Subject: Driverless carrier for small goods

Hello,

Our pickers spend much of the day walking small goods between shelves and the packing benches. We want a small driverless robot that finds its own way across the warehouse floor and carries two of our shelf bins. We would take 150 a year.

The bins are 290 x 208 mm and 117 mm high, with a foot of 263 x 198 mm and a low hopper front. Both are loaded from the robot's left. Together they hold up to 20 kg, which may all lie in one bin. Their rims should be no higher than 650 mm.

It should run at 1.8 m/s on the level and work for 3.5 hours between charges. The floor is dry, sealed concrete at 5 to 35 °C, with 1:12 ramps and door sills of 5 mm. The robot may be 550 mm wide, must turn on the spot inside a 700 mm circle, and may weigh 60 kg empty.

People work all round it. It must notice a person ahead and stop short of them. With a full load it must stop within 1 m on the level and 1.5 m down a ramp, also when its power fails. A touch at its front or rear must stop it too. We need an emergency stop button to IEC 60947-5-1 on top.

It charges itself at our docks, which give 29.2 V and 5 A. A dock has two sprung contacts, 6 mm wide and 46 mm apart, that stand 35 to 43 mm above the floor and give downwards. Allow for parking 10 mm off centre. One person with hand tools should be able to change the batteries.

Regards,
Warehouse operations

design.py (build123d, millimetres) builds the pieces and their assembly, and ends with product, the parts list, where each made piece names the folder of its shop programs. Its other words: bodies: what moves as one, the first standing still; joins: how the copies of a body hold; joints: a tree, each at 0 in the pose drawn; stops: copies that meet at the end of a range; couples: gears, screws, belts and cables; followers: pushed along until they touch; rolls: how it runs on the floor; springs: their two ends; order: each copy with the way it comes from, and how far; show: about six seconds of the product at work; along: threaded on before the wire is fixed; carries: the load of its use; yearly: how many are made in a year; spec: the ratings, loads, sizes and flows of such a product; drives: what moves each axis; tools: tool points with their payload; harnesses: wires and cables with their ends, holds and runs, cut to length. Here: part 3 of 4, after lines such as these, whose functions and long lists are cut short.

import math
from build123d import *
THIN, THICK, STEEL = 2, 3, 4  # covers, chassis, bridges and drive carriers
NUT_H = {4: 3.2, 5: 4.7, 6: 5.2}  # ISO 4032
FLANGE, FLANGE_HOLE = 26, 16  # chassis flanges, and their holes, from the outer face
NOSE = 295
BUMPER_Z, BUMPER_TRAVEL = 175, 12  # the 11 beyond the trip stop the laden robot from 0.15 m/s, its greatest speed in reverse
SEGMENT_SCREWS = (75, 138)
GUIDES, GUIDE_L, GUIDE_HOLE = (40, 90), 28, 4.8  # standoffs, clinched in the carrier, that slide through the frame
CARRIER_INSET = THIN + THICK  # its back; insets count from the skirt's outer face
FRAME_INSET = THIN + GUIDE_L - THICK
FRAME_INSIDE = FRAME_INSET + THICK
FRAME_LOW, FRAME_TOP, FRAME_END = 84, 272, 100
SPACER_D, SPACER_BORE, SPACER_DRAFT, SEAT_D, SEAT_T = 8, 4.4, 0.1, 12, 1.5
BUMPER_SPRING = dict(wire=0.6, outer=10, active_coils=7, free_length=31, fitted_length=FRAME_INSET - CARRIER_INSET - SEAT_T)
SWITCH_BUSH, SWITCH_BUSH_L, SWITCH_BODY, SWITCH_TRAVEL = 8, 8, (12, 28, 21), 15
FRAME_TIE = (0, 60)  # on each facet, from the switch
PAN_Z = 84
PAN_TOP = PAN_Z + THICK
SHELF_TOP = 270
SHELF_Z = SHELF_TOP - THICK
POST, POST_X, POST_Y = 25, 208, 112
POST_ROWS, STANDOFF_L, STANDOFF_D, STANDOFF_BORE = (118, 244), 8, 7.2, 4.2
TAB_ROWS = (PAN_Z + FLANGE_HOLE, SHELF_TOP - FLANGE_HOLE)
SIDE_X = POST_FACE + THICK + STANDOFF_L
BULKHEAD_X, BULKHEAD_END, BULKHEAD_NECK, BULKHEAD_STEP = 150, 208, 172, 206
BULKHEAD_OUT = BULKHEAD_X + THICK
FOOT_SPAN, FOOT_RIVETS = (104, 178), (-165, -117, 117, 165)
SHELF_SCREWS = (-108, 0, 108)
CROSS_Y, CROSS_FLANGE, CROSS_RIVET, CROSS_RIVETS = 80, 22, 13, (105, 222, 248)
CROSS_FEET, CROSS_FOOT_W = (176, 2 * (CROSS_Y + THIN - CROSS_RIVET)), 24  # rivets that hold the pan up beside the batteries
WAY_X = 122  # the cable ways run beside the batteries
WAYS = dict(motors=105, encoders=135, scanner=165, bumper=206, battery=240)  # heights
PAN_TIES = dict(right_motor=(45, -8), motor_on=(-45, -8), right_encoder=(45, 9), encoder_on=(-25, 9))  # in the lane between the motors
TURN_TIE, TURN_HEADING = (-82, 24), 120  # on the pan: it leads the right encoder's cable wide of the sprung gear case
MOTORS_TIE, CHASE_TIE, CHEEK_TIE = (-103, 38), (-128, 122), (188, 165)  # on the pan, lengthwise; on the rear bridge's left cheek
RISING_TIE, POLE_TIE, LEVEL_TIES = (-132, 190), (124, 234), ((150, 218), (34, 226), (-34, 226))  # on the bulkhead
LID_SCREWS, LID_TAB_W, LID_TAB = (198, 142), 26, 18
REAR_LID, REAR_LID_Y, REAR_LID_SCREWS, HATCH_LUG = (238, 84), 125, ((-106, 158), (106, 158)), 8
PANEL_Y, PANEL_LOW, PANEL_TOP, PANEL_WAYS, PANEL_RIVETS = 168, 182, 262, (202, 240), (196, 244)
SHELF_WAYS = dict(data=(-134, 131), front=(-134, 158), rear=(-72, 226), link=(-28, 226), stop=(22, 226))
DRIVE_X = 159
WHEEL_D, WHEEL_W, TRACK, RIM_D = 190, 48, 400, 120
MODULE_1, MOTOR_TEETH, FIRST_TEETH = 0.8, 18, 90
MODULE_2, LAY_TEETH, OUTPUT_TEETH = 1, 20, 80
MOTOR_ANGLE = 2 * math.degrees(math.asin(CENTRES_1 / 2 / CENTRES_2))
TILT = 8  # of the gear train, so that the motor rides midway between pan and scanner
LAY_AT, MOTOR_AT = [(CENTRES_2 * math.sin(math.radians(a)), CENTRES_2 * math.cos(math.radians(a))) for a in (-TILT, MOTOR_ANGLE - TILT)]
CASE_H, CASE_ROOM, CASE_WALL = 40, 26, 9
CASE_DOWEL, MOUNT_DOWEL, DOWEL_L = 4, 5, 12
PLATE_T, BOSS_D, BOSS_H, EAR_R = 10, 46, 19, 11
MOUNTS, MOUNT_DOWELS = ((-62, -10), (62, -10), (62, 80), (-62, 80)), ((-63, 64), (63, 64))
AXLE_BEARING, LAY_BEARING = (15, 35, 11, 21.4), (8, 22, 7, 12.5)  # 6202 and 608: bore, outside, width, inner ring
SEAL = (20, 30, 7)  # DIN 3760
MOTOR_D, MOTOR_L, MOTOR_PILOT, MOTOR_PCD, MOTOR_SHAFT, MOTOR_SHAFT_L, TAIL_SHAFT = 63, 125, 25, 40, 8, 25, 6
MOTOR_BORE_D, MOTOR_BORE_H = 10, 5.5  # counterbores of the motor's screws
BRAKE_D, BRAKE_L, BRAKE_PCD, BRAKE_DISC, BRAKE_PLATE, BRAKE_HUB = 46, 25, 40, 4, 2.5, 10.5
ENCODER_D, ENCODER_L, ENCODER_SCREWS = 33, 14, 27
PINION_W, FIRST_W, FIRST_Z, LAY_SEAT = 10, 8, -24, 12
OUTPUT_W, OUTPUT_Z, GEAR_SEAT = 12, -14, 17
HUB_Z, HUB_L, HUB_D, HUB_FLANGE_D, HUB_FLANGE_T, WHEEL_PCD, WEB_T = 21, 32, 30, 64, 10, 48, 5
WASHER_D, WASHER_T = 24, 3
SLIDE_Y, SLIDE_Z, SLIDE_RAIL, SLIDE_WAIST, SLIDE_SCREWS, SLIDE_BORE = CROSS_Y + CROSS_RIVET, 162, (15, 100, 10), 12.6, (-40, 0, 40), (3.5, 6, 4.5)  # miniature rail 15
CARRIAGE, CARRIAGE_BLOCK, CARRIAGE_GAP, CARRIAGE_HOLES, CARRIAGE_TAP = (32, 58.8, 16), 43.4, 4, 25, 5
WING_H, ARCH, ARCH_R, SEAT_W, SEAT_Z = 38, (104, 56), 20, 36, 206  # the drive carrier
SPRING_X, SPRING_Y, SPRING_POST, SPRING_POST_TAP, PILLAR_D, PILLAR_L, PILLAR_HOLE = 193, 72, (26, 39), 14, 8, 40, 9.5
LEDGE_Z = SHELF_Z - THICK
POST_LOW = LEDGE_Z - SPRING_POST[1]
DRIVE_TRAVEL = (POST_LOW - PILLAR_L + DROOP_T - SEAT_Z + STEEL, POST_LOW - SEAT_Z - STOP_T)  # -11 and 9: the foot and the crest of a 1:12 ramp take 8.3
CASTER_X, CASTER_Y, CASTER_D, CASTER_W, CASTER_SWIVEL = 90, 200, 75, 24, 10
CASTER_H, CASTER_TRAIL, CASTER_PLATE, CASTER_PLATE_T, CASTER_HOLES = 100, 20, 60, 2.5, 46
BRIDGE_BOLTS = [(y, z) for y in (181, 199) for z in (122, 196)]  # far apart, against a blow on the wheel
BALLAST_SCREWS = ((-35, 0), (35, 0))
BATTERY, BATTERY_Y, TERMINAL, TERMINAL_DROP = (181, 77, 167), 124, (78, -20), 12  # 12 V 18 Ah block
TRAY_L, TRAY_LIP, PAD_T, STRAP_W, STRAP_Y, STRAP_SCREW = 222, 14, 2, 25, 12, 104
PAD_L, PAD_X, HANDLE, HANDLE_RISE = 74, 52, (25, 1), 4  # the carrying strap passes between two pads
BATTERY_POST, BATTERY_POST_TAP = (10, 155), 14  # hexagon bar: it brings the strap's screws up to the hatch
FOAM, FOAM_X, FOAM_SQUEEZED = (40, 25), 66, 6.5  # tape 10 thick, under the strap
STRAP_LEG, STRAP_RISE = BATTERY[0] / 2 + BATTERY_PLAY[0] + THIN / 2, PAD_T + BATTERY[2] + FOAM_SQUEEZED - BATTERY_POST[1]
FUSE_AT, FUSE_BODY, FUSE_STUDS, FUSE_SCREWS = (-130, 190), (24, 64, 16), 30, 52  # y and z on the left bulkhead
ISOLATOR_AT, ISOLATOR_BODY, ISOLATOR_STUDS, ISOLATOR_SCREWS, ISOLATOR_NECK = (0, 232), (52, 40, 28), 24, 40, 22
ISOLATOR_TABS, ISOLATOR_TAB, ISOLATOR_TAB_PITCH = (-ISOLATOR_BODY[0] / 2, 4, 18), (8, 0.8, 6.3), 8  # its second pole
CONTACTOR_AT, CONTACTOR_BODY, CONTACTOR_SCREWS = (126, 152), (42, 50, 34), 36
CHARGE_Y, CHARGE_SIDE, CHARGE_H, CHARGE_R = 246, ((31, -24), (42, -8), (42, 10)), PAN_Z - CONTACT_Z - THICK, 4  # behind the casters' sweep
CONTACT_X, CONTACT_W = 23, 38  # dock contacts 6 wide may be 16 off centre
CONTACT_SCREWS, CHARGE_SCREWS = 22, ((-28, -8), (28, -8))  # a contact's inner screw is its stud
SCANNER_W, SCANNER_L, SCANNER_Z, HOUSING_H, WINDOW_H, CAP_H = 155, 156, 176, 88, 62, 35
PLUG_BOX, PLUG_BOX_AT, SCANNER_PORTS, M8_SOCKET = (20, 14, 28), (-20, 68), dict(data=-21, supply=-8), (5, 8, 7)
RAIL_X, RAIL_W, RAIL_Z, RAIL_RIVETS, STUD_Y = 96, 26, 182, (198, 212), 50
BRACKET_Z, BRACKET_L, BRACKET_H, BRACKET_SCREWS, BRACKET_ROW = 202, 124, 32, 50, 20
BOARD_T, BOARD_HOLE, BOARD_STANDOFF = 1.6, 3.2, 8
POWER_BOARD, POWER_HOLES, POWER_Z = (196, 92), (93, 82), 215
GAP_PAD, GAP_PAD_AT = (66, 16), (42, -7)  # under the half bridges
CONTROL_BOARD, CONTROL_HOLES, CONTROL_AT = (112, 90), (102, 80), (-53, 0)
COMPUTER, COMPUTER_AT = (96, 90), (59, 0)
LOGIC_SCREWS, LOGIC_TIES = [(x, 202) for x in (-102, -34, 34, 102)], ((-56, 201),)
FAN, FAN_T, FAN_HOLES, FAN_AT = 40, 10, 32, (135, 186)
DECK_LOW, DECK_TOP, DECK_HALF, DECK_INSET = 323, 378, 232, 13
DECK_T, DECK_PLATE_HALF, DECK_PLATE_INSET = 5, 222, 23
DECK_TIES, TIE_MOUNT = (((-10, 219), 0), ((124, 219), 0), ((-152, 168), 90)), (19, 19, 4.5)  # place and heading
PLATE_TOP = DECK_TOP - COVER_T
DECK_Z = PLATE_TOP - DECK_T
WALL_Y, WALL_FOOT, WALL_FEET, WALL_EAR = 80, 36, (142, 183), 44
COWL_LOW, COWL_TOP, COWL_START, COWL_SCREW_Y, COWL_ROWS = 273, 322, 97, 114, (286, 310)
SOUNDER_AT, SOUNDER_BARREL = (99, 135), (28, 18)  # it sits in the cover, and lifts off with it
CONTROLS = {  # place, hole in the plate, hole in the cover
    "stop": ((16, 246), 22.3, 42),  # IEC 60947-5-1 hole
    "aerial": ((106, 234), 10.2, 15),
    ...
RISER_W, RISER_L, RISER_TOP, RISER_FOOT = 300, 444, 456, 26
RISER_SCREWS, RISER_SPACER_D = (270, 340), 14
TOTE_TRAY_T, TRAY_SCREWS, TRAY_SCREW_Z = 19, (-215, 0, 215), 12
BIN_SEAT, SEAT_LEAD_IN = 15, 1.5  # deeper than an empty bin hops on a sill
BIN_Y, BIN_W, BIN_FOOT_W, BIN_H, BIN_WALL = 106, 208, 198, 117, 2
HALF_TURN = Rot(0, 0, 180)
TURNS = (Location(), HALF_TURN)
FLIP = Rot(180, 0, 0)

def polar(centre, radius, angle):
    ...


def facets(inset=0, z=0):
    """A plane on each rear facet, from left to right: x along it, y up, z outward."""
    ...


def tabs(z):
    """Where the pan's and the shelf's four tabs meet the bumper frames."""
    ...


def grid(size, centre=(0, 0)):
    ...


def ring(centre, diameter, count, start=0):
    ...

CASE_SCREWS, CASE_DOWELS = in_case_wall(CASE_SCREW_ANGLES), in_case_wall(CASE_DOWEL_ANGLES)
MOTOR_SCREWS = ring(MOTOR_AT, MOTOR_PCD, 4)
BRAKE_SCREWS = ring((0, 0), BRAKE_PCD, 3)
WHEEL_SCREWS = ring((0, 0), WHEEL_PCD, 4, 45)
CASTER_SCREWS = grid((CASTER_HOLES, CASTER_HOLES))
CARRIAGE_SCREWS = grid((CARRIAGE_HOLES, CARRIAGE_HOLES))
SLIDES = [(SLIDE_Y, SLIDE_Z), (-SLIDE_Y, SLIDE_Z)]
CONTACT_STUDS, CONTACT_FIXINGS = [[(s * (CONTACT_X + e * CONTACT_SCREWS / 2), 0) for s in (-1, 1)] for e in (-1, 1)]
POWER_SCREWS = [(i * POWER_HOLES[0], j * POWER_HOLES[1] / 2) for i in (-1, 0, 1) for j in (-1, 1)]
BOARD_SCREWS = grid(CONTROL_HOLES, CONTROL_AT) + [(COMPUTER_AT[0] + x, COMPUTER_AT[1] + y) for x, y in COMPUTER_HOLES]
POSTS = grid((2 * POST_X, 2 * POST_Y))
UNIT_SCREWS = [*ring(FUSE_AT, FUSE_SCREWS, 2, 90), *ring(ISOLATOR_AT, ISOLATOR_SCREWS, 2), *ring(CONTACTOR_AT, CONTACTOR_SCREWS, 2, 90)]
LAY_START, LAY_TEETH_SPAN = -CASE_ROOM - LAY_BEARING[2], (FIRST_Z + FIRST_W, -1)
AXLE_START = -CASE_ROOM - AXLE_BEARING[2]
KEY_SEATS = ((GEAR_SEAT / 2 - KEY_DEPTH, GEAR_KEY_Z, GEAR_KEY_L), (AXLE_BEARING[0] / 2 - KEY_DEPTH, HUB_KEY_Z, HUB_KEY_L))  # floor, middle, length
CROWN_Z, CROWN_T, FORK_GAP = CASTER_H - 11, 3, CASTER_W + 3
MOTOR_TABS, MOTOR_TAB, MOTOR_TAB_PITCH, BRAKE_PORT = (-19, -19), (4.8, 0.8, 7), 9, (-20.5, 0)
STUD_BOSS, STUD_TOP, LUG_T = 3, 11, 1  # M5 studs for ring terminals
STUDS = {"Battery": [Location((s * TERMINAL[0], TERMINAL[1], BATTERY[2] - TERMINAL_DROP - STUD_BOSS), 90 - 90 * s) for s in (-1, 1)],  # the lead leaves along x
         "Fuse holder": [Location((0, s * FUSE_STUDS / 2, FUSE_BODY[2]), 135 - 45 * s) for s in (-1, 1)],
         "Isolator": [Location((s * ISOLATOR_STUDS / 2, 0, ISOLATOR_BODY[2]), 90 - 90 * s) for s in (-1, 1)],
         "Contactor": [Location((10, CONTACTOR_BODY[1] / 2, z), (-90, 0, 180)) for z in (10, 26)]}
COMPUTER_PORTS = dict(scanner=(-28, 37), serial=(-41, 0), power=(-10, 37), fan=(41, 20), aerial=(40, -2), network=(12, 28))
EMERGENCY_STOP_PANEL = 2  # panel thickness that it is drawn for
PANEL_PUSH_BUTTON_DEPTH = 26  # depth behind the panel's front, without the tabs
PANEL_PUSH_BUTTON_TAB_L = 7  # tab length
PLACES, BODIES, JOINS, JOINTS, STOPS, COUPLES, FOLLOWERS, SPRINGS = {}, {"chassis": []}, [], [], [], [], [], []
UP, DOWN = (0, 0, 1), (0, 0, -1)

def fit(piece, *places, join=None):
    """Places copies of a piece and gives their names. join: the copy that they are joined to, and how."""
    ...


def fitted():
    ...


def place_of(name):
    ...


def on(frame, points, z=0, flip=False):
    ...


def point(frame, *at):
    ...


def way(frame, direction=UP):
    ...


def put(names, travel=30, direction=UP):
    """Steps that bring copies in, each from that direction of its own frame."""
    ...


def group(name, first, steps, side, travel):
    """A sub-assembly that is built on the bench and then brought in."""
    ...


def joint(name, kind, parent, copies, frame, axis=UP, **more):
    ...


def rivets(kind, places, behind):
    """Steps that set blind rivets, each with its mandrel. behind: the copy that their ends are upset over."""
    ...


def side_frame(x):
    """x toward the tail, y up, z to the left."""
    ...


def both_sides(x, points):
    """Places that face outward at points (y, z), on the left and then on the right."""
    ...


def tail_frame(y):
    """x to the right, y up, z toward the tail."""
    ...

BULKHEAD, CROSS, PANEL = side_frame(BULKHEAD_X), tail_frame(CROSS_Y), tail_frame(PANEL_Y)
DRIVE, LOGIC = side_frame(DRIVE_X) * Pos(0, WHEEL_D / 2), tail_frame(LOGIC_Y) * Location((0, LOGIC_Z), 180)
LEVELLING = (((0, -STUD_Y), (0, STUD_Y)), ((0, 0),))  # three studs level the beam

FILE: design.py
def build_chassis():
    pan = fit("Floor pan", Pos(0, 0, PAN_Z))
    steps = [{"put": pan}]
    steps += put(fit("Clinch nut M4", *[t * Pos(0, 0, -THICK) * FLIP for t in tabs(PAN_Z + FLANGE_HOLE)], join=(*pan, "press")), 8)
    for side, turn in zip(("left", "right"), TURNS):
        wall = fit("Bulkhead", turn * BULKHEAD)
        nuts = fit("Clinch nut M4", *on(turn, [(BULKHEAD_X + FLANGE_HOLE, y) for y in SHELF_SCREWS], SHELF_Z - THICK, True), join=(*wall, "press"))
        steps += group(f"{side} bulkhead", wall, put(nuts, 8), UP, 200)
        steps += rivets("Long", on(turn, [(BULKHEAD_X + FLANGE_HOLE, y) for y in FOOT_RIVETS], PAN_Z, True), *wall)
    for end, turn in zip(("rear", "front"), TURNS):
        member = fit("Cross member", turn * CROSS)
        nuts = fit("Clinch nut M4", *on(turn, grid(LID_SCREWS)[1::2], SHELF_Z - THIN, True), join=(*member, "press"))
        behind_rails = both_sides(BULKHEAD_X - THIN, [(SLIDE_Y, SLIDE_Z + z) for z in SLIDE_SCREWS])
        nuts += fit("Clinch nut M3", *[turn * p * FLIP for p in behind_rails], join=(*member, "press"))
        steps += group(f"{end} cross member", member, put(nuts, 8), UP, 200)
        steps += rivets("Short", [turn * p for p in both_sides(BULKHEAD_OUT, [(CROSS_Y + CROSS_RIVET, z) for z in CROSS_RIVETS])], *member)
        steps += rivets("Short", on(turn, grid(CROSS_FEET)[1::2], PAN_Z, True), *member)
    for side, turn, studs in zip(("left", "right"), TURNS, LEVELLING):
        rail = fit("Scanner rail", turn * Pos(RAIL_X, 0, RAIL_Z))
        bench = put(fit("Levelling stud", *on(place_of(*rail), studs), join=(*rail, "press")), 35, DOWN)
        under_tabs = [point(turn, -2 * RAIL_W, 0, 0), [0, 0, 100]]
        steps += [{"group": f"{side} rail", "steps": [{"put": rail}, *bench]}, {"put": [f"@{side} rail"], "path": under_tabs}]
        steps += rivets("Short", [p for end, s in zip(TURNS, (-1, 1)) for p in on(turn * end * CROSS, [(s * RAIL_X, z) for z in RAIL_RIVETS], THIN)], *rail)
    rear = [(WAY_X, z) for z in WAYS.values()] + [(-WAY_X, WAYS["battery"])]
    front = [(-WAY_X, WAYS["bumper"]), (-WAY_X, WAYS["battery"]), (WAY_X, WAYS["bumper"])]
    return steps + put(fit("Thin grommet", *on(CROSS, rear, THIN), *on(HALF_TURN * CROSS, front, THIN)), 10)


def build_caster(name, frame):
    swivel = frame * Rot(0, 0, CASTER_SWIVEL)
    axle = swivel * Location((0, -CASTER_TRAIL, CASTER_D / 2), (0, 90, 0))
    plate, fork, wheel = fit("Caster plate", frame), fit("Caster fork", swivel), fit("Caster wheel", axle) + fit("Caster tread", axle)
    screws = fit("Button screw M6x12", *on(frame, CASTER_SCREWS, CASTER_H - CASTER_PLATE_T, True))
    joint(f"{name} swivel", "hinge", "chassis", fork, frame * Pos(0, 0, CROWN_Z))
    joint(f"{name} caster", "hinge", f"{name} swivel", wheel, axle)
    past_fork = [{"put": pair, "path": [[0, 0, -14], [8 * s, 0, 0], [0, 0, -100]]} for pair, s in ((screws[:2], -1), (screws[2:], 1))]
    return [{"put": plate + fork + wheel, "from": list(DOWN), "travel": 110}, *past_fork]


def build_casters():
    steps = []
    for end, s, turn in (("front", -1, HALF_TURN), ("rear", 1, Location())):
        frame = turn * Pos(0, CASTER_Y, CASTER_H)
        bridge = fit(f"{end.title()} bridge", frame)
        bolts = both_sides(BULKHEAD_OUT, [(s * y, z) for y, z in BRIDGE_BOLTS])
        nuts = fit("Clinch nut M6", *[p for x in (CASTER_X, -CASTER_X) for p in on(frame * Pos(x, 0), CASTER_SCREWS, STEEL)],
                   *[p * Pos(0, 0, -THICK - STEEL) * FLIP for p in bolts], join=(*bridge, "press"))
        bench = put(nuts, 8)
        if end == "rear":
            bench += put(fit("Bridge grommet", frame * Pos(0, 0, STEEL)), 10)
            bench += put(fit("Tie mount", inside_bulkhead(CHEEK_TIE) * Location((0, 0, STEEL), 90), join=(*bridge, "glue")), 10)
            bench += put(fit("Ballast plate", frame * Pos(0, 0, STEEL))) + put(fit("Button screw M6x12", *on(frame, BALLAST_SCREWS, 0, True)))
        steps += group(f"{end} bridge set", bridge, bench, UP, 180) + put(fit("Button screw M6x12", *bolts))
        for side, x in (("left", CASTER_X), ("right", -CASTER_X)):
            steps += build_caster(f"{end} {side}", Pos(x, s * CASTER_Y))
    return steps


def build_carrier(side, turn):
    """Each spring is caged on the carrier by its post and a shoulder screw, so that a drive goes in and out with no load on it."""
    carrier, bench, cages = fit("Drive carrier", turn * DRIVE * Pos(0, 0, PLATE_T)), [], []
    for number, frame in enumerate(on(turn, [(SPRING_X, -SPRING_Y), (SPRING_X, SPRING_Y)]), 1):
        stop, spring = fit("Bump stop", frame * Pos(0, 0, SEAT_Z), join=(*carrier, "glue")), fit("Drive spring", frame * Pos(0, 0, SEAT_Z))
        post, screw = fit("Spring post", frame * Pos(0, 0, POST_LOW)), fit("Spring guide screw", frame * Pos(0, 0, POST_LOW) * FLIP)
        droop = fit("Droop stop", frame * Pos(0, 0, POST_LOW - PILLAR_L), join=(*screw, "press"))
        bench += put(stop, 10) + put(spring, 15) + put(post, 50) + group(f"{side} guide {number}", screw, put(droop, 55), DOWN, 55)
        cages += spring + post + droop + screw
        SPRINGS.append({"copy": spring[0], "from": [f"{side} springing", point(frame, 0, 0, SEAT_Z)], "to": ["chassis", point(frame, 0, 0, LEDGE_Z)]})
    STOPS.extend({"joint": f"{side} springing", "at": at, "between": pair} for at, pair in zip(DRIVE_TRAVEL, (carrier + droop, stop + post)))
    return group(f"{side} carrier", carrier, bench, way(turn * DRIVE), 60), cages


def build_rails(turn):
    frame = turn * side_frame(BULKHEAD_OUT)
    steps, carriages = [], []
    for place in on(frame, SLIDES):
        carriage = fit("Drive carriage", place)
        low, middle, high = fit("Cap screw M3x12", *on(place, [(0, z) for z in SLIDE_SCREWS], SLIDE_RAIL[2] - SLIDE_BORE[2]))
        steps += put(fit("Drive rail", place) + carriage, 20) + put([low, high], 20)
        steps += [{**put([middle], 20)[0], "aside": {carriage[0]: [0, 0, -(CARRIAGE[1] + SLIDE_BORE[1]) / 2]}}]
        carriages += carriage
    return steps, carriages


def build_drive(side, turn):
    frame = turn * DRIVE
    lay, motor = frame * Pos(*LAY_AT), frame * Pos(*MOTOR_AT, -CASE_H)
    brake = motor * Pos(0, 0, -MOTOR_L) * FLIP
    mesh = TILT - MOTOR_ANGLE / 2  # from the layshaft toward the motor
    outward, inward = way(frame), way(frame, DOWN)
    rails, carriages = build_rails(turn)
    fixed = fitted()

    case, plate = fit("Gear case", frame), fit("Drive plate", frame)
    axle, layshaft = fit("Axle", frame), fit("Layshaft", lay * Rot(0, 0, 180 / LAY_TEETH + TILT * (1 + OUTPUT_TEETH / LAY_TEETH)))
    rings, pressing = {}, {}  # the bearings are pressed onto their shafts, and slide into their seats
    for kind, shaft, at, start in (("Axle", axle, frame, AXLE_START), ("Layshaft", layshaft, lay, LAY_START)):
        for place, direction in ((at * Pos(0, 0, start), DOWN), (at, UP)):
            inner = fit(f"{kind} bearing inner", place, join=(*shaft, "press"))
            rings.setdefault(kind, []).extend(inner)
            pressing.setdefault(kind, []).extend(put(fit(f"{kind} bearing outer", place) + inner, 65, direction))

    stator, rotor = fit("Motor stator", motor), fit("Motor rotor", motor)
    pinion = fit("Motor pinion", motor * Location((0, 0, MOTOR_SHAFT_L - PINION_W), mesh + 180 + 180 / MOTOR_TEETH), join=(*rotor, "press"))
    disc, code = fit("Brake disc", brake), fit("Code wheel", brake * Pos(0, 0, BRAKE_L), join=(*rotor, "glue"))  # retaining compound
    bench = put(pinion, 15) + put(fit("Brake coil", brake) + fit("Brake plate", brake) + disc, 40)
    bench += put(fit("Cap screw M3x30", *on(brake, BRAKE_SCREWS, BRAKE_L)), 35) + put(code, 12) + put(fit("Encoder", brake * Pos(0, 0, BRAKE_L)), 15)
    bench += put(fit("Cap screw M2.5x20", *on(brake, ring((0, 0), ENCODER_SCREWS, 2, 90), BRAKE_L + ENCODER_L)))
    steps = put(fit("Case dowel", *on(frame, CASE_DOWELS, -DOWEL_L / 2), join=(*case, "press")), 10)
    steps += group(f"{side} motor unit", stator + rotor, bench, inward, 30)
    steps += put(fit("Cap screw M5x16", *on(frame, MOTOR_SCREWS, -CASE_ROOM - MOTOR_BORE_H)), 50)

    keys = [fit(name, frame * side_frame(floor) * Pos(0, z), join=(*axle, "press")) for name, (floor, z, _) in zip(("Gear key", "Hub key"), KEY_SEATS)]
    gear = fit("Output gear", frame * Pos(0, 0, OUTPUT_Z), join=(*axle, "press"))
    first = fit("First wheel", lay * Location((0, 0, FIRST_Z), mesh), join=(*layshaft, "press"))
    meshed = group(f"{side} layshaft set", layshaft, put(first, 20, DOWN) + pressing["Layshaft"], UP, 40)
    steps += group(f"{side} gear train", axle, put(keys[0], 8) + put(gear, 75) + pressing["Axle"] + meshed, outward, 40)
    dowels = fit("Mount dowel", *on(frame, MOUNT_DOWELS), join=(*plate, "press"))
    steps += group(f"{side} plate set", plate, put(dowels, 16, DOWN), outward, 65)
    steps += put(fit("Cap screw M4x20", *on(frame, CASE_SCREWS, PLATE_T)))
    collar = fit("Seal sleeve", frame * Pos(0, 0, AXLE_BEARING[2]))
    steps += put(fit("Shaft seal", frame * Pos(0, 0, BOSS_H - SEAL[2]), join=(*plate, "press")), 50) + put(collar, 50) + put(keys[1], 8)
    hub, washer = fit("Wheel hub", frame * Pos(0, 0, HUB_Z)), fit("End washer", frame * Pos(0, 0, HUB_Z + HUB_L))
    end_screw = fit("Cap screw M6x16", frame * Pos(0, 0, HUB_Z + HUB_L + WASHER_T), join=(*axle, "glue"))
    carrier, cages = build_carrier(side, turn)
    steps += carrier + put(fit("Cap screw M6x14", *on(frame, MOUNTS, 0, True))) + put(hub, 35) + put(washer, 8) + put(end_screw)
    steps = rails + group(f"{side} drive", case, steps, outward, 290)
    steps += put(fit("Cap screw M3x8", *[p for name in carriages for p in on(place_of(name), CARRIAGE_SCREWS, CARRIAGE[2] + STEEL)]), 12)
    riding = carriages + [name for name in fitted() if name not in fixed + cages]
    steps += put(fit("Button screw M6x12", *on(turn, [(SPRING_X, -SPRING_Y), (SPRING_X, SPRING_Y)], SHELF_Z)))

    middle = frame * Pos(0, 0, TRACK / 2 - DRIVE_X)
    wheel = fit("Wheel rim", middle) + fit("Tyre", middle)
    bolts = fit("Cap screw M6x14", *on(frame, WHEEL_SCREWS, HUB_Z + HUB_FLANGE_T + WEB_T))
    forward = UP if side == "left" else DOWN
    turning = {"wheel": (axle + rings["Axle"] + keys[0] + keys[1] + gear + collar + hub + washer + end_screw + wheel + bolts, middle),
               "layshaft": (layshaft + rings["Layshaft"] + first, lay), "motor": (rotor + pinion + disc + code, motor)}
    riding = [name for name in riding if not any(name in names for names, _ in turning.values())]
    rail = place_of(carriages[0]) * Pos(0, 0, SLIDE_RAIL[2] / 2)
    joint(f"{side} springing", "slide", "chassis", riding, rail, (0, 1, 0), range=list(DRIVE_TRAVEL))  # it droops into a dip, and rises over a crest
    for shaft, (names, at) in turning.items():
        joint(f"{side} {shaft}", "hinge", f"{side} springing", names, at, forward)
    COUPLES.extend([{"follows": f"{side} layshaft", "drive": f"{side} wheel", "ratio": -OUTPUT_TEETH / LAY_TEETH, "between": layshaft + gear},
                    {"follows": f"{side} motor", "drive": f"{side} layshaft", "ratio": -FIRST_TEETH / MOTOR_TEETH, "between": pinion + first}])
    return steps + put(wheel, 60) + put(bolts)


def inside_bulkhead(at):
    """On the left bulkhead's inner face: x toward the nose, y up."""
    return BULKHEAD * Pos(*at) * Rot(0, 180, 0)


def terminal_nuts(*pieces):
    """Steps that put a nut over the ring terminal on each stud, and a boot over both."""
    studs = [(f"{piece}-{k}", unit * stud) for piece in pieces for k, unit in enumerate(PLACES[piece], 1) for stud in STUDS[piece]]
    nuts = fit("Nut M5", *[place * Pos(0, 0, STUD_BOSS + LUG_T) for _, place in studs])
    return put(nuts, 8) + put([boot for unit, place in studs for boot in fit("Terminal boot", place, join=(unit, "press"))], 12)

def build_supply():
    frame = Pos(0, CHARGE_Y, PAN_Z - CHARGE_H)
    block, bench = fit("Charge block", frame), []
    for pole, s, at in zip(("minus", "plus"), (-1, 1), CONTACT_STUDS):
        stud = put(fit("Sunk screw M4x60", frame * Pos(*at, -THICK) * FLIP), 65) + put(fit("Nut M4", frame * Pos(*at)), 60)
        bench += group(f"{pole} contact", fit("Charge contact", frame * Pos(s * CONTACT_X, 0, -THICK)), stud, DOWN, 65)
    bench += put(fit("Sunk screw M4x12", *on(frame, CONTACT_FIXINGS, -THICK, True))) + put(fit("Nut M4", *on(frame, CONTACT_STUDS, CHARGE_H)), 12)
    steps = group("charge contacts", block, bench, DOWN, 100) + put(fit("Button screw M4x12", *on(frame, CHARGE_SCREWS, CHARGE_H + THICK)), 14)
    steps += put(fit("Nut M4", *on(frame, CONTACT_STUDS, CHARGE_H + NUT_H[4] + LUG_T)), 8)  # over the ring terminals
    units = fit("Fuse holder", inside_bulkhead(FUSE_AT)) + fit("Contactor", inside_bulkhead(CONTACTOR_AT))
    steps += put(units, 10) + put(fit("Isolator", inside_bulkhead(ISOLATOR_AT)) + fit("Isolator key", inside_bulkhead(ISOLATOR_AT)), 100)
    joint("isolator", "hinge", "chassis", ["Isolator key-1"], inside_bulkhead(ISOLATOR_AT), range=[0, 90], holds_by=["Isolator-1", "Isolator key-1"])
    return steps + put(fit("Button screw M4x10", *on(BULKHEAD, UNIT_SCREWS, THICK)))


def build_power_board():
    panel, frame = fit("Power panel", PANEL), PANEL * Pos(0, POWER_Z, BOARD_STANDOFF)
    bench = put(fit("Board standoff", *on(frame, POWER_SCREWS, -BOARD_STANDOFF), join=(*panel, "press")), 12, DOWN)
    bench += put(fit("Thick grommet", *on(PANEL, [(s * WAY_X, z) for s in (-1, 1) for z in PANEL_WAYS], THICK)), 10)
    steps = group("power panel", panel, bench, UP, 100)
    steps += rivets("Long", both_sides(BULKHEAD_OUT, [(PANEL_Y + THICK - FLANGE_HOLE, z) for z in PANEL_RIVETS]), *panel)
    steps += put(fit("Gap pad", frame * Pos(*GAP_PAD_AT, THICK - BOARD_STANDOFF), join=(*panel, "glue")), 20)  # self-adhesive
    steps += put(fit("Power board", frame), 20) + put(fit("Button screw M3x6", *on(frame, POWER_SCREWS, BOARD_T)), 10)
    return steps + terminal_nuts("Fuse holder", "Isolator", "Contactor")


def build_battery_trays():
    steps = []
    for end, turn in zip(("rear", "front"), TURNS):
        frame, feet = turn * Pos(0, BATTERY_Y, PAN_TOP), ring((0, STRAP_Y), 2 * STRAP_SCREW, 2)
        tray = fit("Battery tray", frame)
        pads = fit("Battery pad", *on(frame, [(-PAD_X, 0), (PAD_X, 0)], THIN), join=(*tray, "glue"))
        steps += group(f"{end} battery tray", tray, put(pads, 15), UP, 200) + put(fit("Battery post", *on(frame, feet, THIN)), 190)
        steps += put(fit("Button screw M6x16", *on(frame, feet, -THICK, True)))
    return steps


def build_batteries():
    """They go in as they are changed: through the deck plate's windows."""
    steps = []
    for end, turn in zip(("rear", "front"), TURNS):
        frame = turn * Pos(0, BATTERY_Y, PAN_TOP + THIN)
        battery = fit("Battery", frame * Pos(0, 0, PAD_T))
        handle = fit("Battery handle", place_of(*battery), join=(*battery, "glue"))
        strap = fit("Battery strap", frame * Pos(0, STRAP_Y, BATTERY_POST[1]))
        foam = fit("Strap foam", *on(place_of(*strap), [(-FOAM_X, 0), (FOAM_X, 0)], STRAP_RISE - FOAM_SQUEEZED), join=(*strap, "glue"))
        steps += group(f"{end} battery", battery, [{"put": handle, "in_place": "wound"}], UP, 290) + group(f"{end} strap", strap, put(foam, 15, DOWN), UP, 140)
        steps += put(fit("Button screw M6x12", *on(place_of(*strap), [(-STRAP_SCREW, 0), (STRAP_SCREW, 0)], THIN)))
    steps += terminal_nuts("Battery") + [{"put": fit("Hatch lid", Pos(0, 0, SHELF_Z)), "path": [[0, 0, 10], [0, -NOSE - WALL_Y, 0]]}]
    shelf = Pos(0, 0, SHELF_TOP)
    steps += put(fit("Sunk screw M4x8", *on(shelf, grid(LID_SCREWS))), 12)
    return steps + put(fit("Battery lid", shelf), 110) + put(fit("Button screw M4x8", *on(shelf, REAR_LID_SCREWS, THIN)), 12)


def build_scanner():
    studs = [p for turn, row in zip(TURNS, LEVELLING) for p in on(turn * Pos(RAIL_X, 0), row, BRACKET_Z)]
    steps = put(fit("Nut M6", *[p * Pos(0, 0, -NUT_H[6]) for p in studs]))
    scanner = fit("Scanner housing", Pos(0, 0, SCANNER_Z)) + fit("Scanner head", Pos(0, 0, SCANNER_Z + HOUSING_H))
    bench = put(fit("Scanner bracket", *[turn * Pos(RAIL_X, 0, BRACKET_Z) for turn in TURNS]), 10, (1, 0, 0))
    for turn in TURNS:
        bench += put(fit("Button screw M6x12", *on(turn * side_frame(SCANNER_W / 2), ring((0, BRACKET_Z + BRACKET_ROW), BRACKET_SCREWS, 2), THICK)))
    return steps + group("scanner", scanner, bench, UP, 230) + put(fit("Nut M6", *[p * Pos(0, 0, THICK) for p in studs]))


def build_shelf():
    steps = put(fit("Post", *[Location((x, y, PAN_TOP), 0 if y > 0 else 180) for x, y in POSTS]), 200)
    steps += put(fit("Cap screw M6x16", *on(Location(), POSTS, PAN_Z, True)))
    frame = Pos(0, 0, SHELF_Z)
    shelf = fit("Shelf", frame)
    bench = put(fit("Clinch nut M4", *[t * Pos(0, 0, -THICK) * FLIP for t in tabs(SHELF_TOP - FLANGE_HOLE)], join=(*shelf, "press")), 8)
    bench += put(fit("Clinch nut M4", *on(frame, [*LOGIC_SCREWS, *REAR_LID_SCREWS], 0, True), join=(*shelf, "press")), 8)
    bench += put(fit("Thick grommet", *on(frame, SHELF_WAYS.values(), THICK)), 10)
    fan = Pos(*FAN_AT, SHELF_TOP)
    bench += put(fit("Fan frame", fan) + fit("Fan rotor", fan)) + put(fit("Cap screw M3x14", *on(fan, grid((FAN_HOLES, FAN_HOLES)), FAN_T)))
    joint("fan", "hinge", "chassis", ["Fan rotor-1"], fan)
    wall = fit("Slot wall", tail_frame(WALL_Y))
    nuts = fit("Clinch nut M4", *[p * FLIP for p in both_sides(DECK_HALF - 2 * THIN, [(COWL_SCREW_Y, z) for z in COWL_ROWS])], join=(*wall, "press"))
    steps += group("shelf", shelf, bench, UP, 130) + group("wall", wall, put(nuts, 8), UP, 110)
    rows = [[(s * (BULKHEAD_X + FLANGE_HOLE), y) for s in (-1, 1)] for y in SHELF_SCREWS]
    return steps + put(fit("Button screw M4x10", *on(frame, rows[0] + rows[1], THICK), *on(frame, rows[2], THICK + THIN)))


def build_logic():
    tray, foot = fit("Logic tray", LOGIC), Pos(0, 0, SHELF_TOP + THICK)
    bench = put(fit("Board standoff", *on(LOGIC, BOARD_SCREWS), join=(*tray, "press")), 12, DOWN)
    bench += put(fit("Controller board", LOGIC * Pos(*CONTROL_AT, BOARD_STANDOFF)) + fit("Computer", LOGIC * Pos(*COMPUTER_AT, BOARD_STANDOFF)))
    bench += put(fit("Button screw M3x6", *on(LOGIC, BOARD_SCREWS, BOARD_STANDOFF + BOARD_T)), 10)
    bench += put(fit("Tie mount", *on(foot, LOGIC_TIES), join=(*tray, "glue")), 10)
    return group("logic", tray, bench, UP, 110) + put(fit("Button screw M4x8", *on(foot, LOGIC_SCREWS)), 12)


def build_bumpers(end, turn):
    frame, bench = fit("Bumper frame", turn * Pos(0, 0, FRAME_LOW)), []
    for number, facet in enumerate(facets(0, BUMPER_Z), 1):
        face, name = turn * facet.location, f"{end} bumper {number}"
        behind = face * Pos(0, 0, -FRAME_INSIDE)
        switch, plunger = fit("Bumper switch", behind), fit("Switch plunger", behind)
        bench += put(switch + plunger, 27, DOWN) + put(fit("Switch nut", face * Pos(0, 0, -FRAME_INSET)), 25)
        carrier = fit("Segment carrier", face * Pos(0, 0, -CARRIER_INSET))
        nuts = fit("Clinch nut M4", *on(face, grid(SEGMENT_SCREWS), -CARRIER_INSET, True), join=(*carrier, "press"))
        guides = fit("Bumper guide", *on(face, grid(GUIDES), -THIN, True), join=(*carrier, "press"))
        seats = on(face, grid(GUIDES), -CARRIER_INSET, True)
        spacers, screws = fit("Bumper spacer", *seats), fit("Bumper guide screw", *on(behind, grid(GUIDES), 0, True))
        springs = fit("Bumper spring", *[place * Pos(0, 0, SEAT_T) for place in seats])
        bench += group(f"{end} carrier {number}", carrier, put(nuts, 8) + put(guides, 30, DOWN) + put(spacers) + put(springs), way(face), 10) + put(screws, 10)
        joint(name, "slide", "chassis", carrier + nuts + guides + spacers + screws, face, DOWN, range=[0, BUMPER_TRAVEL])
        joint(f"{end} switch {number}", "slide", "chassis", plunger, behind, DOWN, range=[0, SWITCH_TRAVEL])
        FOLLOWERS.append({"joint": f"{end} switch {number}", "between": plunger + carrier, "toward": -1})
        STOPS.extend([{"joint": name, "at": 0, "between": screws[:1] + frame}, {"joint": name, "at": BUMPER_TRAVEL, "between": spacers[:1] + frame}])
        SPRINGS.extend({"copy": s, "from": [name, point(place_of(s), 0, 0, 0)], "to": ["chassis", point(place_of(s), 0, 0, BUMPER_SPRING["fitted_length"])]} for s in springs)
    steps = group(f"{end} arc", frame, bench, way(turn, (0, 1, 0)), 180)
    return steps + put(fit("Button screw M4x10", *[turn * t * Pos(0, 0, THICK) for z in TAB_ROWS for t in tabs(z)[:2]]), 26)


def build_deck():
    plate = fit("Deck plate", Pos(0, 0, DECK_Z))
    bench = put(fit("Clinch nut M6", *on(Location(), grid(RISER_SCREWS), DECK_Z, True), join=(*plate, "press")), 8)
    for control, pieces, fixing, travel in (
            ("stop", ("Stop body", "Stop head"), "Stop nut", 5), ("start", ("Push button", "Button cap"), "Button nut", 2.5),
            ("release", ("Push button", "Button cap"), "Button nut", 2.5), ("power", ("Power button", "Power cap"), "Power nut", 2.5),
            ("joystick", ("Joystick socket",), "Joystick nut", 0), ("service", ("Service socket",), "Service nut", 0),
            ("aerial", ("Aerial",), "Aerial nut", 0)):
        frame = Location((*CONTROLS[control][0], PLATE_TOP), 90 if control == "stop" else 0)
        parts = [name for piece in pieces for name in fit(piece, frame)]
        bench += put(parts) + (put(fit(fixing, frame * Pos(0, 0, EMERGENCY_STOP_PANEL - DECK_T)), 35, DOWN) if travel else put(fit(fixing, frame * Pos(0, 0, -DECK_T) * FLIP)))
        if travel:
            latch = {"holds_by": parts} if control in ("stop", "power") else {}
            joint(f"{control} button", "slide", "chassis", parts[1:], frame, DOWN, range=[0, travel], **latch)
    bench += put(fit("Stop contacts", place_of("Stop body-1")), 10, DOWN)
    bench += put(fit("Tie mount", *[Location((*at, DECK_Z), angle) * FLIP for at, angle in DECK_TIES], join=(*plate, "glue")), 10)
    return group("deck", plate, bench, UP, 80) + put(fit("Sunk screw M6x20", *on(Location(), POSTS, PLATE_TOP)))


def build_covers():
    faces = [facet.location for facet in facets(DECK_INSET, (COWL_LOW + COWL_TOP) / 2)[2:4]]
    bench = put(fit("Range sensor", *faces)) + put(fit("Sensor nut", *[face * Pos(0, 0, -THIN) * FLIP for face in faces]))
    steps = group("cowl", fit("Rear cowl", Pos(0, 0, COWL_LOW)), bench, (0, 1, 0), 200)
    for turn, s, name in zip(TURNS, (1, -1), ("Left side panel", "Side panel")):
        frame, holes = turn * side_frame(SIDE_X), [(e * POST_Y, z) for e in (-1, 1) for z in POST_ROWS]
        steps += put(fit("Segment screw", *on(turn * side_frame(DECK_HALF), [(s * COWL_SCREW_Y, z) for z in COWL_ROWS])), 10)
        panel = fit(name, frame)
        steps += group(name.lower(), panel, put(fit("Panel standoff", *on(frame, holes, -STANDOFF_L), join=(*panel, "press")), 12), way(frame), 30)
        steps += put(fit("Button screw M4x20", *on(frame, holes, THIN)))  # through panel and bumper frame into the post
    for end, turn in zip(("rear", "front"), TURNS):
        for number, facet in enumerate(facets(THIN, BUMPER_Z), 1):
            segment = fit("Tail segment" if end == "rear" and number in (3, 4) else "Bumper segment", turn * facet.location)
            screws = fit("Segment screw", *on(turn * facet.location, grid(SEGMENT_SCREWS), THIN))
            BODIES[f"{end} bumper {number}"] += segment + screws
            steps += put(segment, 15) + put(screws, 10)
    sounder = put(fit("Sounder", Pos(*SOUNDER_AT, DECK_TOP))) + put(fit("Sounder nut", Pos(*SOUNDER_AT, PLATE_TOP) * FLIP))
    steps += group("cover", fit("Deck cover", Pos(0, 0, DECK_LOW)), sounder, UP, 100) + put(fit("Riser spacer", *on(Location(), grid(RISER_SCREWS), PLATE_TOP)), 10)
    steps += put(fit("Riser side", *[turn * Pos(RISER_W / 2, 0, DECK_TOP) for turn in TURNS]), 40)
    steps += put(fit("Button screw M6x16", *on(Location(), grid(RISER_SCREWS), DECK_TOP + THIN)))
    steps += put(fit("Tote tray", Pos(0, 0, RISER_TOP - TOTE_TRAY_T)))
    for turn in TURNS:
        steps += put(fit("Button screw M4x12", *on(turn * side_frame(RISER_W / 2), [(y, RISER_TOP - TOTE_TRAY_T + TRAY_SCREW_Z) for y in TRAY_SCREWS])))
    return steps + put(fit("Shelf bin", *on(Location(), [(0, -BIN_Y), (0, BIN_Y)], RISER_TOP - BIN_SEAT), join=("Tote tray-1", "rests")))


# Screws and nuts in metal go in with medium thread lock, but for those that are undone in service. The gear cases are greased and closed with flange sealant.
# The bumper guides are greased, so that segments pushed at a seam slide on.
# Service: a side panel uncovers wheel, drive and levelling nuts. A drive is unplugged from below, and unscrewed from its carriages and spring posts.
# The rear arc (eight screws, from outside, and one plug) uncovers the power board and its blade fuses; the cowl the logic plugs.
# Four screws free tray, riser and cover; each battery then lifts out by its handle, from under its lid and strap, and only the sounder is unplugged.
ORDER = (build_chassis() + build_supply() + build_casters() + build_drive("left", TURNS[0]) + build_drive("right", TURNS[1]) + build_power_board()
         + build_battery_trays() + build_shelf() + build_bumpers("rear", TURNS[0]) + build_bumpers("front", TURNS[1]) + build_scanner() + build_logic()
         + build_deck() + build_batteries() + build_covers())


# ================================================================ wiring
# Rails
#   VBAT  24 V, 30 A fuse: two batteries in series, through fuse and isolator to the power board's J1 (Battery link, Fuse lead, Isolator lead, Supply).
#         21 V flat and 28.8 V on charge. Neither pole touches the chassis.
#   VMOT  24 V, 10 A rated and 21 A peak: VBAT through the contactor (J2, Motor rail), which closes only when the rail is precharged.
#   AUX   2 A fuse on the power board: brakes 0.6 A and contactor coil 0.1 A, through both stop relays.
#   +24V  3 A fuse on the power board, the deck's power button (J6, Stop, Buttons) and a cut-off at 21 V: 1.7 A for the three converters.
#   SCAN  24 V 1.25 A converter: scanner 0.85 A (J8, Scanner supply).
#   +12V  2 A converter: computer 0.9 A (J9, Computer supply), and from there the fan (Fan).
#   +5V   1 A converter: stop relays, controller with its 3.3 V, encoders, range sensors, bumper loop and sounder (J5, Link).
#   DOCK  29.2 V, 5 A from the dock, through the isolator's second pole, a diode and a 7.5 A fuse to VBAT (J10, Charge). A robot that is flat,
#         or off at its power button, charges too; with the isolator off it is dead, on the dock as well.
# Loads and inputs
#   Motors: an H bridge, a current sensor and a 15 A blade fuse each, J3 and J4 (Drives).
#   Brakes: J11 and J12 (Drives), lifted through both stop relays, or by the release button, on or off.
#   Encoders: the controller's J2 and J3 (Encoders). Bumper switches: its J4 and J5 (Front bumper, Front trunk, Rear bumper, Rear trunk).
#   After a bump the controller bridges the arc that was hit, for 3 s at most, and creeps away; the other arc and the stop button stay live.
#   Start button, sounder and joystick, with its hold-to-run button and plugged-in link: its J7 (Deck). Range sensors: its J9 (Range); what they see
#   behind the robot stops it from backing, unless it is the dock. Scanner: the computer's first serial port (Scanner data).
#   Stop button: one contact in each stop relay's coil (J6, Stop, Buttons). Either relay drops the contactor (J7, Contactor coil), inhibits the
#   bridges and sets the brakes. The controller restarts only when both relays have dropped and VMOT has fallen.
LINK_NETS = ["+5V", "GND", "LOOP", "GND", "ENABLE", "CLOSE", "READY", "DOCKED", "VSENSE", "RUN", "PWM_L1", "PWM_L2", "IS_L", "IS_R", "PWM_R1", "PWM_R2", "MSENSE", "DROPPED"]
BUMPER_NETS = {"front": ["+5V", "LOOP_MID", *(f"FRONT{k}" for k in range(1, 7))], "rear": ["LOOP_MID", "LOOP", *(f"REAR{k}" for k in range(1, 7))]}
SONAR_NETS = [net for k in (1, 2) for net in ("+5V", "PING", f"ECHO{k}", "GND")]
LEFT, RIGHT, BACK, AHEAD = (1, 0, 0), (-1, 0, 0), (0, 1, 0), (0, -1, 0)
COLOURS = ("red", "black", "brown", "orange", "yellow", "green", "blue", "violet", "grey", "white")
PLUS, MINUS, SUPPLY_A, MOTOR_A, RELAY_A = "AWG12 silicone red", "AWG12 silicone black", 12, 4.9, 0.14


def power(ref, **more):
    return {"board": "Power board-1", "ref": ref, **more}


def controller(ref, **more):
    return {"board": "Controller board-1", "ref": ref, **more}


def end_on(copy, by, at, out=UP, row=LEFT, **more):
    """A wire's or plug's place on a bought unit, given in the unit's own frame."""
    frame = place_of(copy)
    return {"on": copy, "by": by, "at": point(frame, *at), "out": way(frame, out), "row": way(frame, row), **more}


def lug(copy, stud):
    """A ring terminal. The leads are laid and tightened while the chassis is open; only their battery ends wait."""
    piece = copy.rpartition("-")[0]
    frame, later = place_of(copy) * STUDS[piece][stud], {"after": "@front strap"} if piece == "Battery" else {}
    return {"on": copy, "by": "ring M5", "at": point(frame, 0, 0, STUD_BOSS), "out": way(frame, LEFT), "row": way(frame), **later}


def port(name, by, height=7, row=LEFT, aside=0, **more):
    return end_on("Computer-1", by, (COMPUTER_PORTS[name][0], COMPUTER_PORTS[name][1] + aside, BOARD_T + height), row=row, **more)


def fork_at(at, along):
    return {"at": list(at), "along": list(along)}


def tie(copy, at, along, **more):
    return {"tie": copy, **fork_at(at, along), **more}


def on_mount(number, d, **more):
    """A tie round a bundle d across and a tie mount."""
    frame = place_of(f"Tie mount-{number}")
    return tie(f"Tie mount-{number}", point(frame, 0, 0, TIE_MOUNT[2] + d / 2), way(frame, LEFT), **more)


def on_post(x, y, d, z):
    """A tie round the rear battery's right post and a bundle, d across, that lies toward (x, y) from it."""
    gap = (BATTERY_POST[0] + d) / 2 + 0.8
    return tie("Battery post-2", (x * gap - STRAP_SCREW, y * gap + BATTERY_Y + STRAP_Y, z), UP, after="@shelf")


def inline(at, out, mates, **more):
    """One half of the plug pair at which a sub-assembly comes off."""
    return {"by": "Micro-Fit 2x4", "at": list(at), "out": list(out), "row": list(LEFT), "mates": mates, **more}


def wall_way(x, y, z, step=1):
    """Two points that lead a run through a grommet in a cross member or the power panel."""
    return [[x, y - 6 * step, z], [x, y + 6 * step, z]]


def shelf_way(name, dx=0, dy=0):
    return [[SHELF_WAYS[name][0] + dx, SHELF_WAYS[name][1] + dy, z] for z in (SHELF_Z - 6, SHELF_TOP + 6)]


def pin_for_pin(nets, a, b, size, amps):
    return [[net, f"{a}.{k + 1}", f"{b}.{k + 1}", f"{size} {'black' if net == 'GND' else COLOURS[k and 2 + (k - 1) % 8]}", amps] for k, net in enumerate(nets)]


def battery_lead(name, net, a, b, run, **more):
    return {"name": name, "after": "Power board-1", "ends": {"a": a, "b": b}, "runs": [{"via": ["a", *run, "b"], **more}], "wires": [[net, "a.1", "b.1", PLUS, SUPPLY_A]]}


def bumper_harness(end, number, plug, spans, root, tail):
    """The closed contacts (pins 1 and 2) lie in series; each open one (pin 3) tells the controller which segment was hit."""
    faces, nets = [TURNS[number - 1] * facet.location for facet in facets(FRAME_INSIDE, BUMPER_Z)], BUMPER_NETS[end]
    ends = {f"s{k}": end_on(f"Bumper switch-{6 * number - 5 + k}", "JST XH 3", (0, SWITCH_BODY[1] / 2 + 5, -SWITCH_BODY[2] / 2), BACK, keyed="each branch reaches one switch") for k in range(6)}
    ties = {f"t{k}": tie(f"Bumper frame-{number}", point(face, *FRAME_TIE, -2.5), way(face, LEFT)) for k, face in enumerate(faces)}
    chain = ["ctl.1", *(f"s{k}.{pin}" for k in range(6) for pin in (1, 2)), "ctl.2"]
    links = [nets[0], *(f"{end.upper()}_LOOP{k}" for k in range(1, 6)), nets[1]]
    return {"name": f"{end.title()} bumper", "after": f"@{end} arc", "ends": {**ends, "ctl": plug}, "holds": ties,
            "runs": [*([f"s{k}", 50, f"t{k}"] for k in range(6)), *([f"t{k}", span, f"t{k + 1}"] for k, span in enumerate(spans)), {"via": [root, *tail, "ctl"], "cover": "braid"}],
            "wires": [*([net, a, b, "AWG26 red", RELAY_A] for net, a, b in zip(links, chain[::2], chain[1::2])),
                      *([nets[k + 2], f"s{k}.3", f"ctl.{k + 3}", f"AWG26 {COLOURS[k + 2]}", 0.01] for k in range(6))]}


SIDES = (("L", 1), ("R", 2))
SCANNER_MOUTHS = {name: (PLUG_BOX_AT[0] - PLUG_BOX[0] / 2 - M8_SOCKET[2], PLUG_BOX_AT[1], z) for name, z in SCANNER_PORTS.items()}
FRONT_PLUG, REAR_PLUG, DECK_PLUG = (-132, -182, 226), (*SHELF_WAYS["rear"], 232), (16, 226, 296)
STOP_WIRES = (("+5V", "in.1", "AWG22 red", RELAY_A), ("STOP1", "out.1", "AWG22 brown", RELAY_A), ("LOOP", "in.2", "AWG22 blue", RELAY_A), ("STOP2", "out.2", "AWG22 violet", RELAY_A),
              ("AUX", "release.1", "AWG22 orange", 0.6), ("BRAKE", "release.2", "AWG22 white", 0.6), ("KEY", "power.1", "AWG20 red", 1.7), ("KEYED", "power.2", "AWG20 orange", 1.7))
DECK_WIRES = (("START", "start.1", "green"), ("GND", "start.2", "black"), ("+5V", "horn.1", "red"), ("SOUNDER", "horn.2", "grey"), ("JOY_SUPPLY", "joy.2", "brown"),
              ("GND", "joy.7", "blue"), ("X_IN", "joy.1", "white"), ("Y_IN", "joy.3", "green"), ("HOLD_IN", "joy.4", "yellow"), ("PLUG_IN", "joy.5", "grey"))
BUTTON_TABS = (-2, 0, -PANEL_PUSH_BUTTON_DEPTH - PANEL_PUSH_BUTTON_TAB_L)
HARNESSES = [
    battery_lead("Battery link", "MID", lug("Battery-2", 1), lug("Battery-1", 0),
                 [265, *wall_way(-WAY_X, -CROSS_Y, WAYS["battery"]), *wall_way(-WAY_X, CROSS_Y, WAYS["battery"])], cover="sleeve"),
    battery_lead("Fuse lead", "PLUS", lug("Battery-2", 0), lug("Fuse holder-1", 1), [66]),
    battery_lead("Isolator lead", "FUSED", lug("Fuse holder-1", 0), lug("Isolator-1", 1), [125, *wall_way(WAY_X, -CROSS_Y, WAYS["bumper"])]),
    {"name": "Supply", "after": "Power board-1",
     "ends": {"plus": lug("Isolator-1", 0), "minus": lug("Battery-1", 1), "pwr": power("J1", keyed="socket contacts; the motor rail has pins")},
     "holds": {"y": fork_at((WAY_X, 145, PANEL_WAYS[1]), BACK)},
     "runs": [["plus", 130, *wall_way(WAY_X, CROSS_Y, WAYS["battery"]), "y"], ["minus", 62, "y"], ["y", 125, *wall_way(WAY_X, PANEL_Y, PANEL_WAYS[1]), [100, 224, 245], "pwr"]],
     "wires": [["VBAT", "plus.1", "pwr.2", PLUS, SUPPLY_A], ["GND", "minus.1", "pwr.1", MINUS, SUPPLY_A]]},
    {"name": "Motor rail", "after": "Power board-1",
     "ends": {"in": lug("Contactor-1", 0), "out": lug("Contactor-1", 1), "pwr": power("J2", keyed="pin contacts; the supply has sockets")},
     "holds": {"y": fork_at((WAY_X, PANEL_Y, PANEL_WAYS[0]), BACK)},
     "runs": [["in", 52, "y"], ["out", 48, "y"], ["y", 100, [116, 200, 204], [97, 223, 204], "pwr"]],
     "wires": [["VBAT", "in.1", "pwr.2", PLUS, 2 * MOTOR_A], ["VMOT", "out.1", "pwr.1", "AWG12 silicone orange", 2 * MOTOR_A]]},
    {"name": "Contactor coil", "after": "Power board-1",
     "ends": {"coil": end_on("Contactor-1", "lead", (-CONTACTOR_BODY[0] / 2, 18, CONTACTOR_BODY[2] - 4), RIGHT, UP, pitch=2), "pwr": power("J7")},
     "runs": [{"via": ["coil", 100, [108, 168, 172], [98, 190, 178], [80, 200, 188], "pwr"], "cover": "twisted"}],
     "wires": pin_for_pin(["SAFE", "COIL_LOW"], "pwr", "coil", "AWG22", 0.1)},
    {"name": "Charge", "after": "@charge contacts",
     "ends": {**{pole: end_on(f"Nut M4-{k}", "ring M4", (0, 0, NUT_H[4]), AHEAD, UP) for k, pole in enumerate(("minus", "plus"), 3)}, "pwr": power("J10", after="Power board-1"),
              "pole": end_on("Isolator-1", "spade 6.3", (ISOLATOR_TABS[0] - 1, *ISOLATOR_TABS[1:]), RIGHT, BACK, pitch=ISOLATOR_TAB_PITCH, after="Power board-1")},
     "holds": {"up": fork_at((0, CASTER_Y, CASTER_H + STEEL), UP), "y": fork_at((22, 206, 150), (0.6, 0, 0.8)), "t": on_mount(1, 5, after="Power board-1"),
               "side": tie("Bulkhead-1", (BULKHEAD_X - 3, *POLE_TIE), AHEAD, after="Power board-1")},
     "runs": [["minus", 43, "up"], ["plus", 43, "up"], {"via": ["up", 55, "y"], "cover": "sleeve"}, ["y", 60, [28, 214, 178], "pwr"],
              {"via": ["y", 140, [60, 198, 156], [120, 190, 142], "t"], "cover": "sleeve"},
              ["t", 145, [136, 190, 218], *wall_way(WAY_X + 4, PANEL_Y, PANEL_WAYS[1] - 2, -1), "side", 100, *wall_way(WAY_X + 4, CROSS_Y, WAYS["battery"] - 2, -1), "pole"]],
     "wires": [["CONTACT", "plus.1", "pole.1", "AWG16 silicone orange", 5], ["DOCK", "pole.2", "pwr.1", "AWG16 silicone red", 5], ["GND", "minus.1", "pwr.2", "AWG16 silicone black", 5]]},
    {"name": "Drives", "after": "Power board-1",
     "ends": {**{f"motor{s}": end_on(f"Motor stator-{k}", "spade 4.8", (*MOTOR_TABS, -MOTOR_L - 1), DOWN, (0.707, -0.707, 0), pitch=MOTOR_TAB_PITCH) for s, k in SIDES},
              **{f"brake{s}": end_on(f"Brake coil-{k}", "JST PA 2", (*BRAKE_PORT, BRAKE_L + 5), UP, BACK) for s, k in SIDES},
              **{name + s: power(f"J{first + k}", keyed="labelled L and R") for name, first in (("m", 2), ("b", 10)) for s, k in SIDES}},
     "holds": {"t1": tie("Floor pan-1", (*PAN_TIES["right_motor"], PAN_TOP + 3), RIGHT), "t2": tie("Floor pan-1", (*PAN_TIES["motor_on"], PAN_TOP + 3), RIGHT),
               "t3": tie("Floor pan-1", (*MOTORS_TIE, PAN_TOP + 4.5), BACK), "t4": tie("Floor pan-1", (*CHASE_TIE, PAN_TOP + 4.5), BACK),
               "t5": on_post(0, 1, 9, 150), "end": fork_at((-88, 212, 176), LEFT)},
     "runs": [["motorR", 140, [55, -36, 112], [82, -34, 102], [78, -10, 92], "t1"], ["brakeR", 90, [62, -18, 126], [74, -12, 104], "t1"], ["t1", 92, "t2", 95, [-92, -4, 91], "t3"],
              ["motorL", 125, [-60, 0, 112], [-95, 8, 102], "t3"], ["brakeL", 105, [-70, 4, 126], [-98, 12, 106], "t3"],
              {"via": ["t3", 100, *wall_way(-WAY_X, CROSS_Y, WAYS["motors"]), "t4", 80, "t5", 135, *wall_way(-WAY_X, PANEL_Y, PANEL_WAYS[0]), [-110, 196, 192], "end"], "cover": "braid"},
              ["end", 32, "bR"], ["end", 42, [-66, 210, 174], "mR"], ["end", 70, [-52, 212, 170], "bL"], ["end", 80, [-40, 217, 172], "mL"]],
     "wires": [wire for s, _ in SIDES for wire in (
         [f"M{s}1", f"motor{s}.1", f"m{s}.1", "AWG16 silicone red", MOTOR_A], [f"M{s}2", f"motor{s}.2", f"m{s}.2", "AWG16 silicone blue", MOTOR_A],
         ["BRAKE", f"brake{s}.1", f"b{s}.1", "AWG22 silicone white", 0.3], ["GND", f"brake{s}.2", f"b{s}.2", "AWG22 silicone black", 0.3])]},
    {"name": "Encoders", "after": "@right drive",
     "ends": {**{f"enc{s}": end_on(f"Encoder-{k}", "JST XH 4", (0, 0, ENCODER_L + 5)) for s, k in SIDES}, **{s: controller(f"J{k + 1}", after="@logic") for s, k in SIDES}},
     "holds": {"t1": tie("Floor pan-1", (*PAN_TIES["right_encoder"], PAN_TOP + 2.5), RIGHT), "t2": tie("Floor pan-1", (*PAN_TIES["encoder_on"], PAN_TOP + 2.5), RIGHT),
               "turn": tie("Floor pan-1", (*TURN_TIE, PAN_TOP + 2.5), (*polar((0, 0), 1, TURN_HEADING), 0)),
               "t3": tie("Bulkhead-2", (4 - BULKHEAD_X, -RISING_TIE[0], RISING_TIE[1]), UP), "end": on_mount(5, 8, after="@deck")},
     "runs": [["encR", 165, [90, -40, 126], [104, -18, 102], [82, 4, 90], "t1", 70, "t2", 63, "turn"],
              ["turn", 178, [-98, 54, 110], *wall_way(-WAY_X, CROSS_Y, WAYS["encoders"] - 2), [-136, 122, 146], "t3"],
              ["encL", 185, [-96, 46, 137], *wall_way(-WAY_X, CROSS_Y, WAYS["encoders"] + 2), [-136, 118, 152], "t3"],
              ["t3", 198, *shelf_way("data", -2, -2), [-144, 136, 340], "end"],
              ["end", 122, [-138, 204, 360], [-104, 216, 361], "L"], ["end", 122, [-138, 202, 354], [-104, 215, 351], "R"]],
     "cables": [{"kind": "4x0.14 screened robot cable", "d": 4, "from": f"enc{s}", "to": s, "cores": [
         [net, str(k), str(k), colour, 0.05] for k, (net, colour) in enumerate(zip(("+5V", f"ENC_{s}A", f"ENC_{s}B", "GND"), ("brown", "green", "yellow", "white")), 1)]} for s, _ in SIDES]},
    {"name": "Scanner supply", "after": "Power board-1",
     "ends": {"scan": end_on("Scanner housing-1", "M8 3", SCANNER_MOUTHS["supply"], RIGHT, BACK, after="@scanner"), "pwr": power("J8")},
     "holds": {"t": on_post(-1, 0, 5, 205)},
     "runs": [["scan", 150, [-96, 58, 168], *wall_way(-WAY_X, CROSS_Y, WAYS["scanner"] + 3), "t", 150, *wall_way(-WAY_X, PANEL_Y, PANEL_WAYS[1]), [-101, 214, 242], "pwr"]],
     "cables": [{"kind": "2x0.5 cable", "d": 5, "from": "scan", "to": "pwr", "cores": [["SCAN", "1", "1", "brown", 0.85], ["GND", "3", "2", "blue", 0.85]]}]},
    {"name": "Scanner data", "after": "@shelf",
     "ends": {"scan": end_on("Scanner housing-1", "M8 4", SCANNER_MOUTHS["data"], RIGHT, BACK, after="@scanner"), "pc": port("scanner", "JST PH 3", after="@logic")},
     "holds": {"post": on_post(0, -1, 4, 196), "t": on_mount(2, 4, after="@logic")},
     "runs": [["scan", 154, [-98, 54, 155], *wall_way(-WAY_X, CROSS_Y, WAYS["scanner"] - 3), "post", 235, *shelf_way("data", 3, 3), [-124, 160, 306], [-100, 196, 288], "t",
               110, [12, 211, 286], "pc"]],
     "cables": [{"kind": "3x0.14 screened cable", "d": 4, "from": "scan", "to": "pc",
                 "cores": [["SCAN_TXD", "1", "1", "green", 0.01], ["SCAN_RXD", "2", "2", "brown", 0.01], ["GND", "3", "3", "white", 0.01]]}]},
    {"name": "Link", "after": "@shelf", "ends": {"pwr": power("J5"), "ctl": controller("J1", after="@logic")},
     "runs": [{"via": ["pwr", 125, *shelf_way("link"), [-25, 214, 296], "ctl"], "cover": "braid"}], "wires": pin_for_pin(LINK_NETS, "pwr", "ctl", "AWG26", 0.45)},
    {"name": "Computer supply", "after": "@shelf",
     "ends": {"pwr": power("J9", keyed="its wires reach no other socket of its size"), "pc": port("power", "JST XH 2", after="@logic")},
     "runs": [{"via": ["pwr", 125, *shelf_way("stop", 4), [42, 212, 289], "pc"], "cover": "twisted"}], "wires": pin_for_pin(["+12V", "GND"], "pwr", "pc", "AWG22", 0.95)},
    {"name": "Serial", "after": "@logic", "ends": {"ctl": controller("J6"), "pc": port("serial", "JST XH 3", row=BACK)},
     "runs": [{"via": ["ctl", 70, [-5, 205, 325], "pc"], "cover": "twisted"}], "wires": pin_for_pin(["TXD", "RXD", "GND"], "ctl", "pc", "AWG26", 0.01)},
    {"name": "Fan", "after": "@logic", "ends": {"fan": end_on("Fan frame-1", "lead", (-10, FAN / 2, 4), BACK, pitch=1.5), "pc": port("fan", "JST PH 2", row=BACK)},
     "runs": [{"via": ["fan", 70, [110, 216, 290], "pc"], "cover": "twisted"}], "wires": pin_for_pin(["+12V", "GND"], "pc", "fan", "AWG26", 0.08)},
    bumper_harness("rear", 1, inline(REAR_PLUG, DOWN, "Rear trunk.arc"), (90, 95, 105, 95, 90), "t3", [135, [-16, 238, 230], [-22, 226, 204], [-55, 226, 190]]),
    {"name": "Rear trunk", "after": "@shelf", "ends": {"arc": inline(REAR_PLUG, UP, "Rear bumper.ctl", after="@rear arc"), "ctl": controller("J5", after="@logic")},
     "runs": [{"via": ["arc", 90, *shelf_way("rear"), [-76, 214, 293], "ctl"], "cover": "braid"}], "wires": pin_for_pin(BUMPER_NETS["rear"], "ctl", "arc", "AWG26", RELAY_A)},
    bumper_harness("front", 2, inline(FRONT_PLUG, AHEAD, "Front trunk.arc"), (105, 95, 95, 95, 90), "t1", [45]),
    {"name": "Front trunk", "after": "@shelf", "ends": {"arc": inline(FRONT_PLUG, BACK, "Front bumper.ctl", after="@front arc"), "ctl": controller("J4", after="@logic")},
     "holds": {name: tie("Bulkhead-2", (2.5 - BULKHEAD_X, -y, z), BACK) for name, (y, z) in zip(("near", "fore", "aft"), LEVEL_TIES)},
     "runs": [{"via": ["arc", 35, "near", 145, *wall_way(-WAY_X, -CROSS_Y, WAYS["bumper"]), "fore", 69, "aft", 300, *wall_way(-WAY_X, CROSS_Y, WAYS["bumper"]),
                       [-WAY_X, 125, 228], *shelf_way("front"), [-134, 178, 316], [-114, 206, 325], "ctl"], "cover": "braid"}],
     "wires": pin_for_pin(BUMPER_NETS["front"], "ctl", "arc", "AWG26", RELAY_A)},
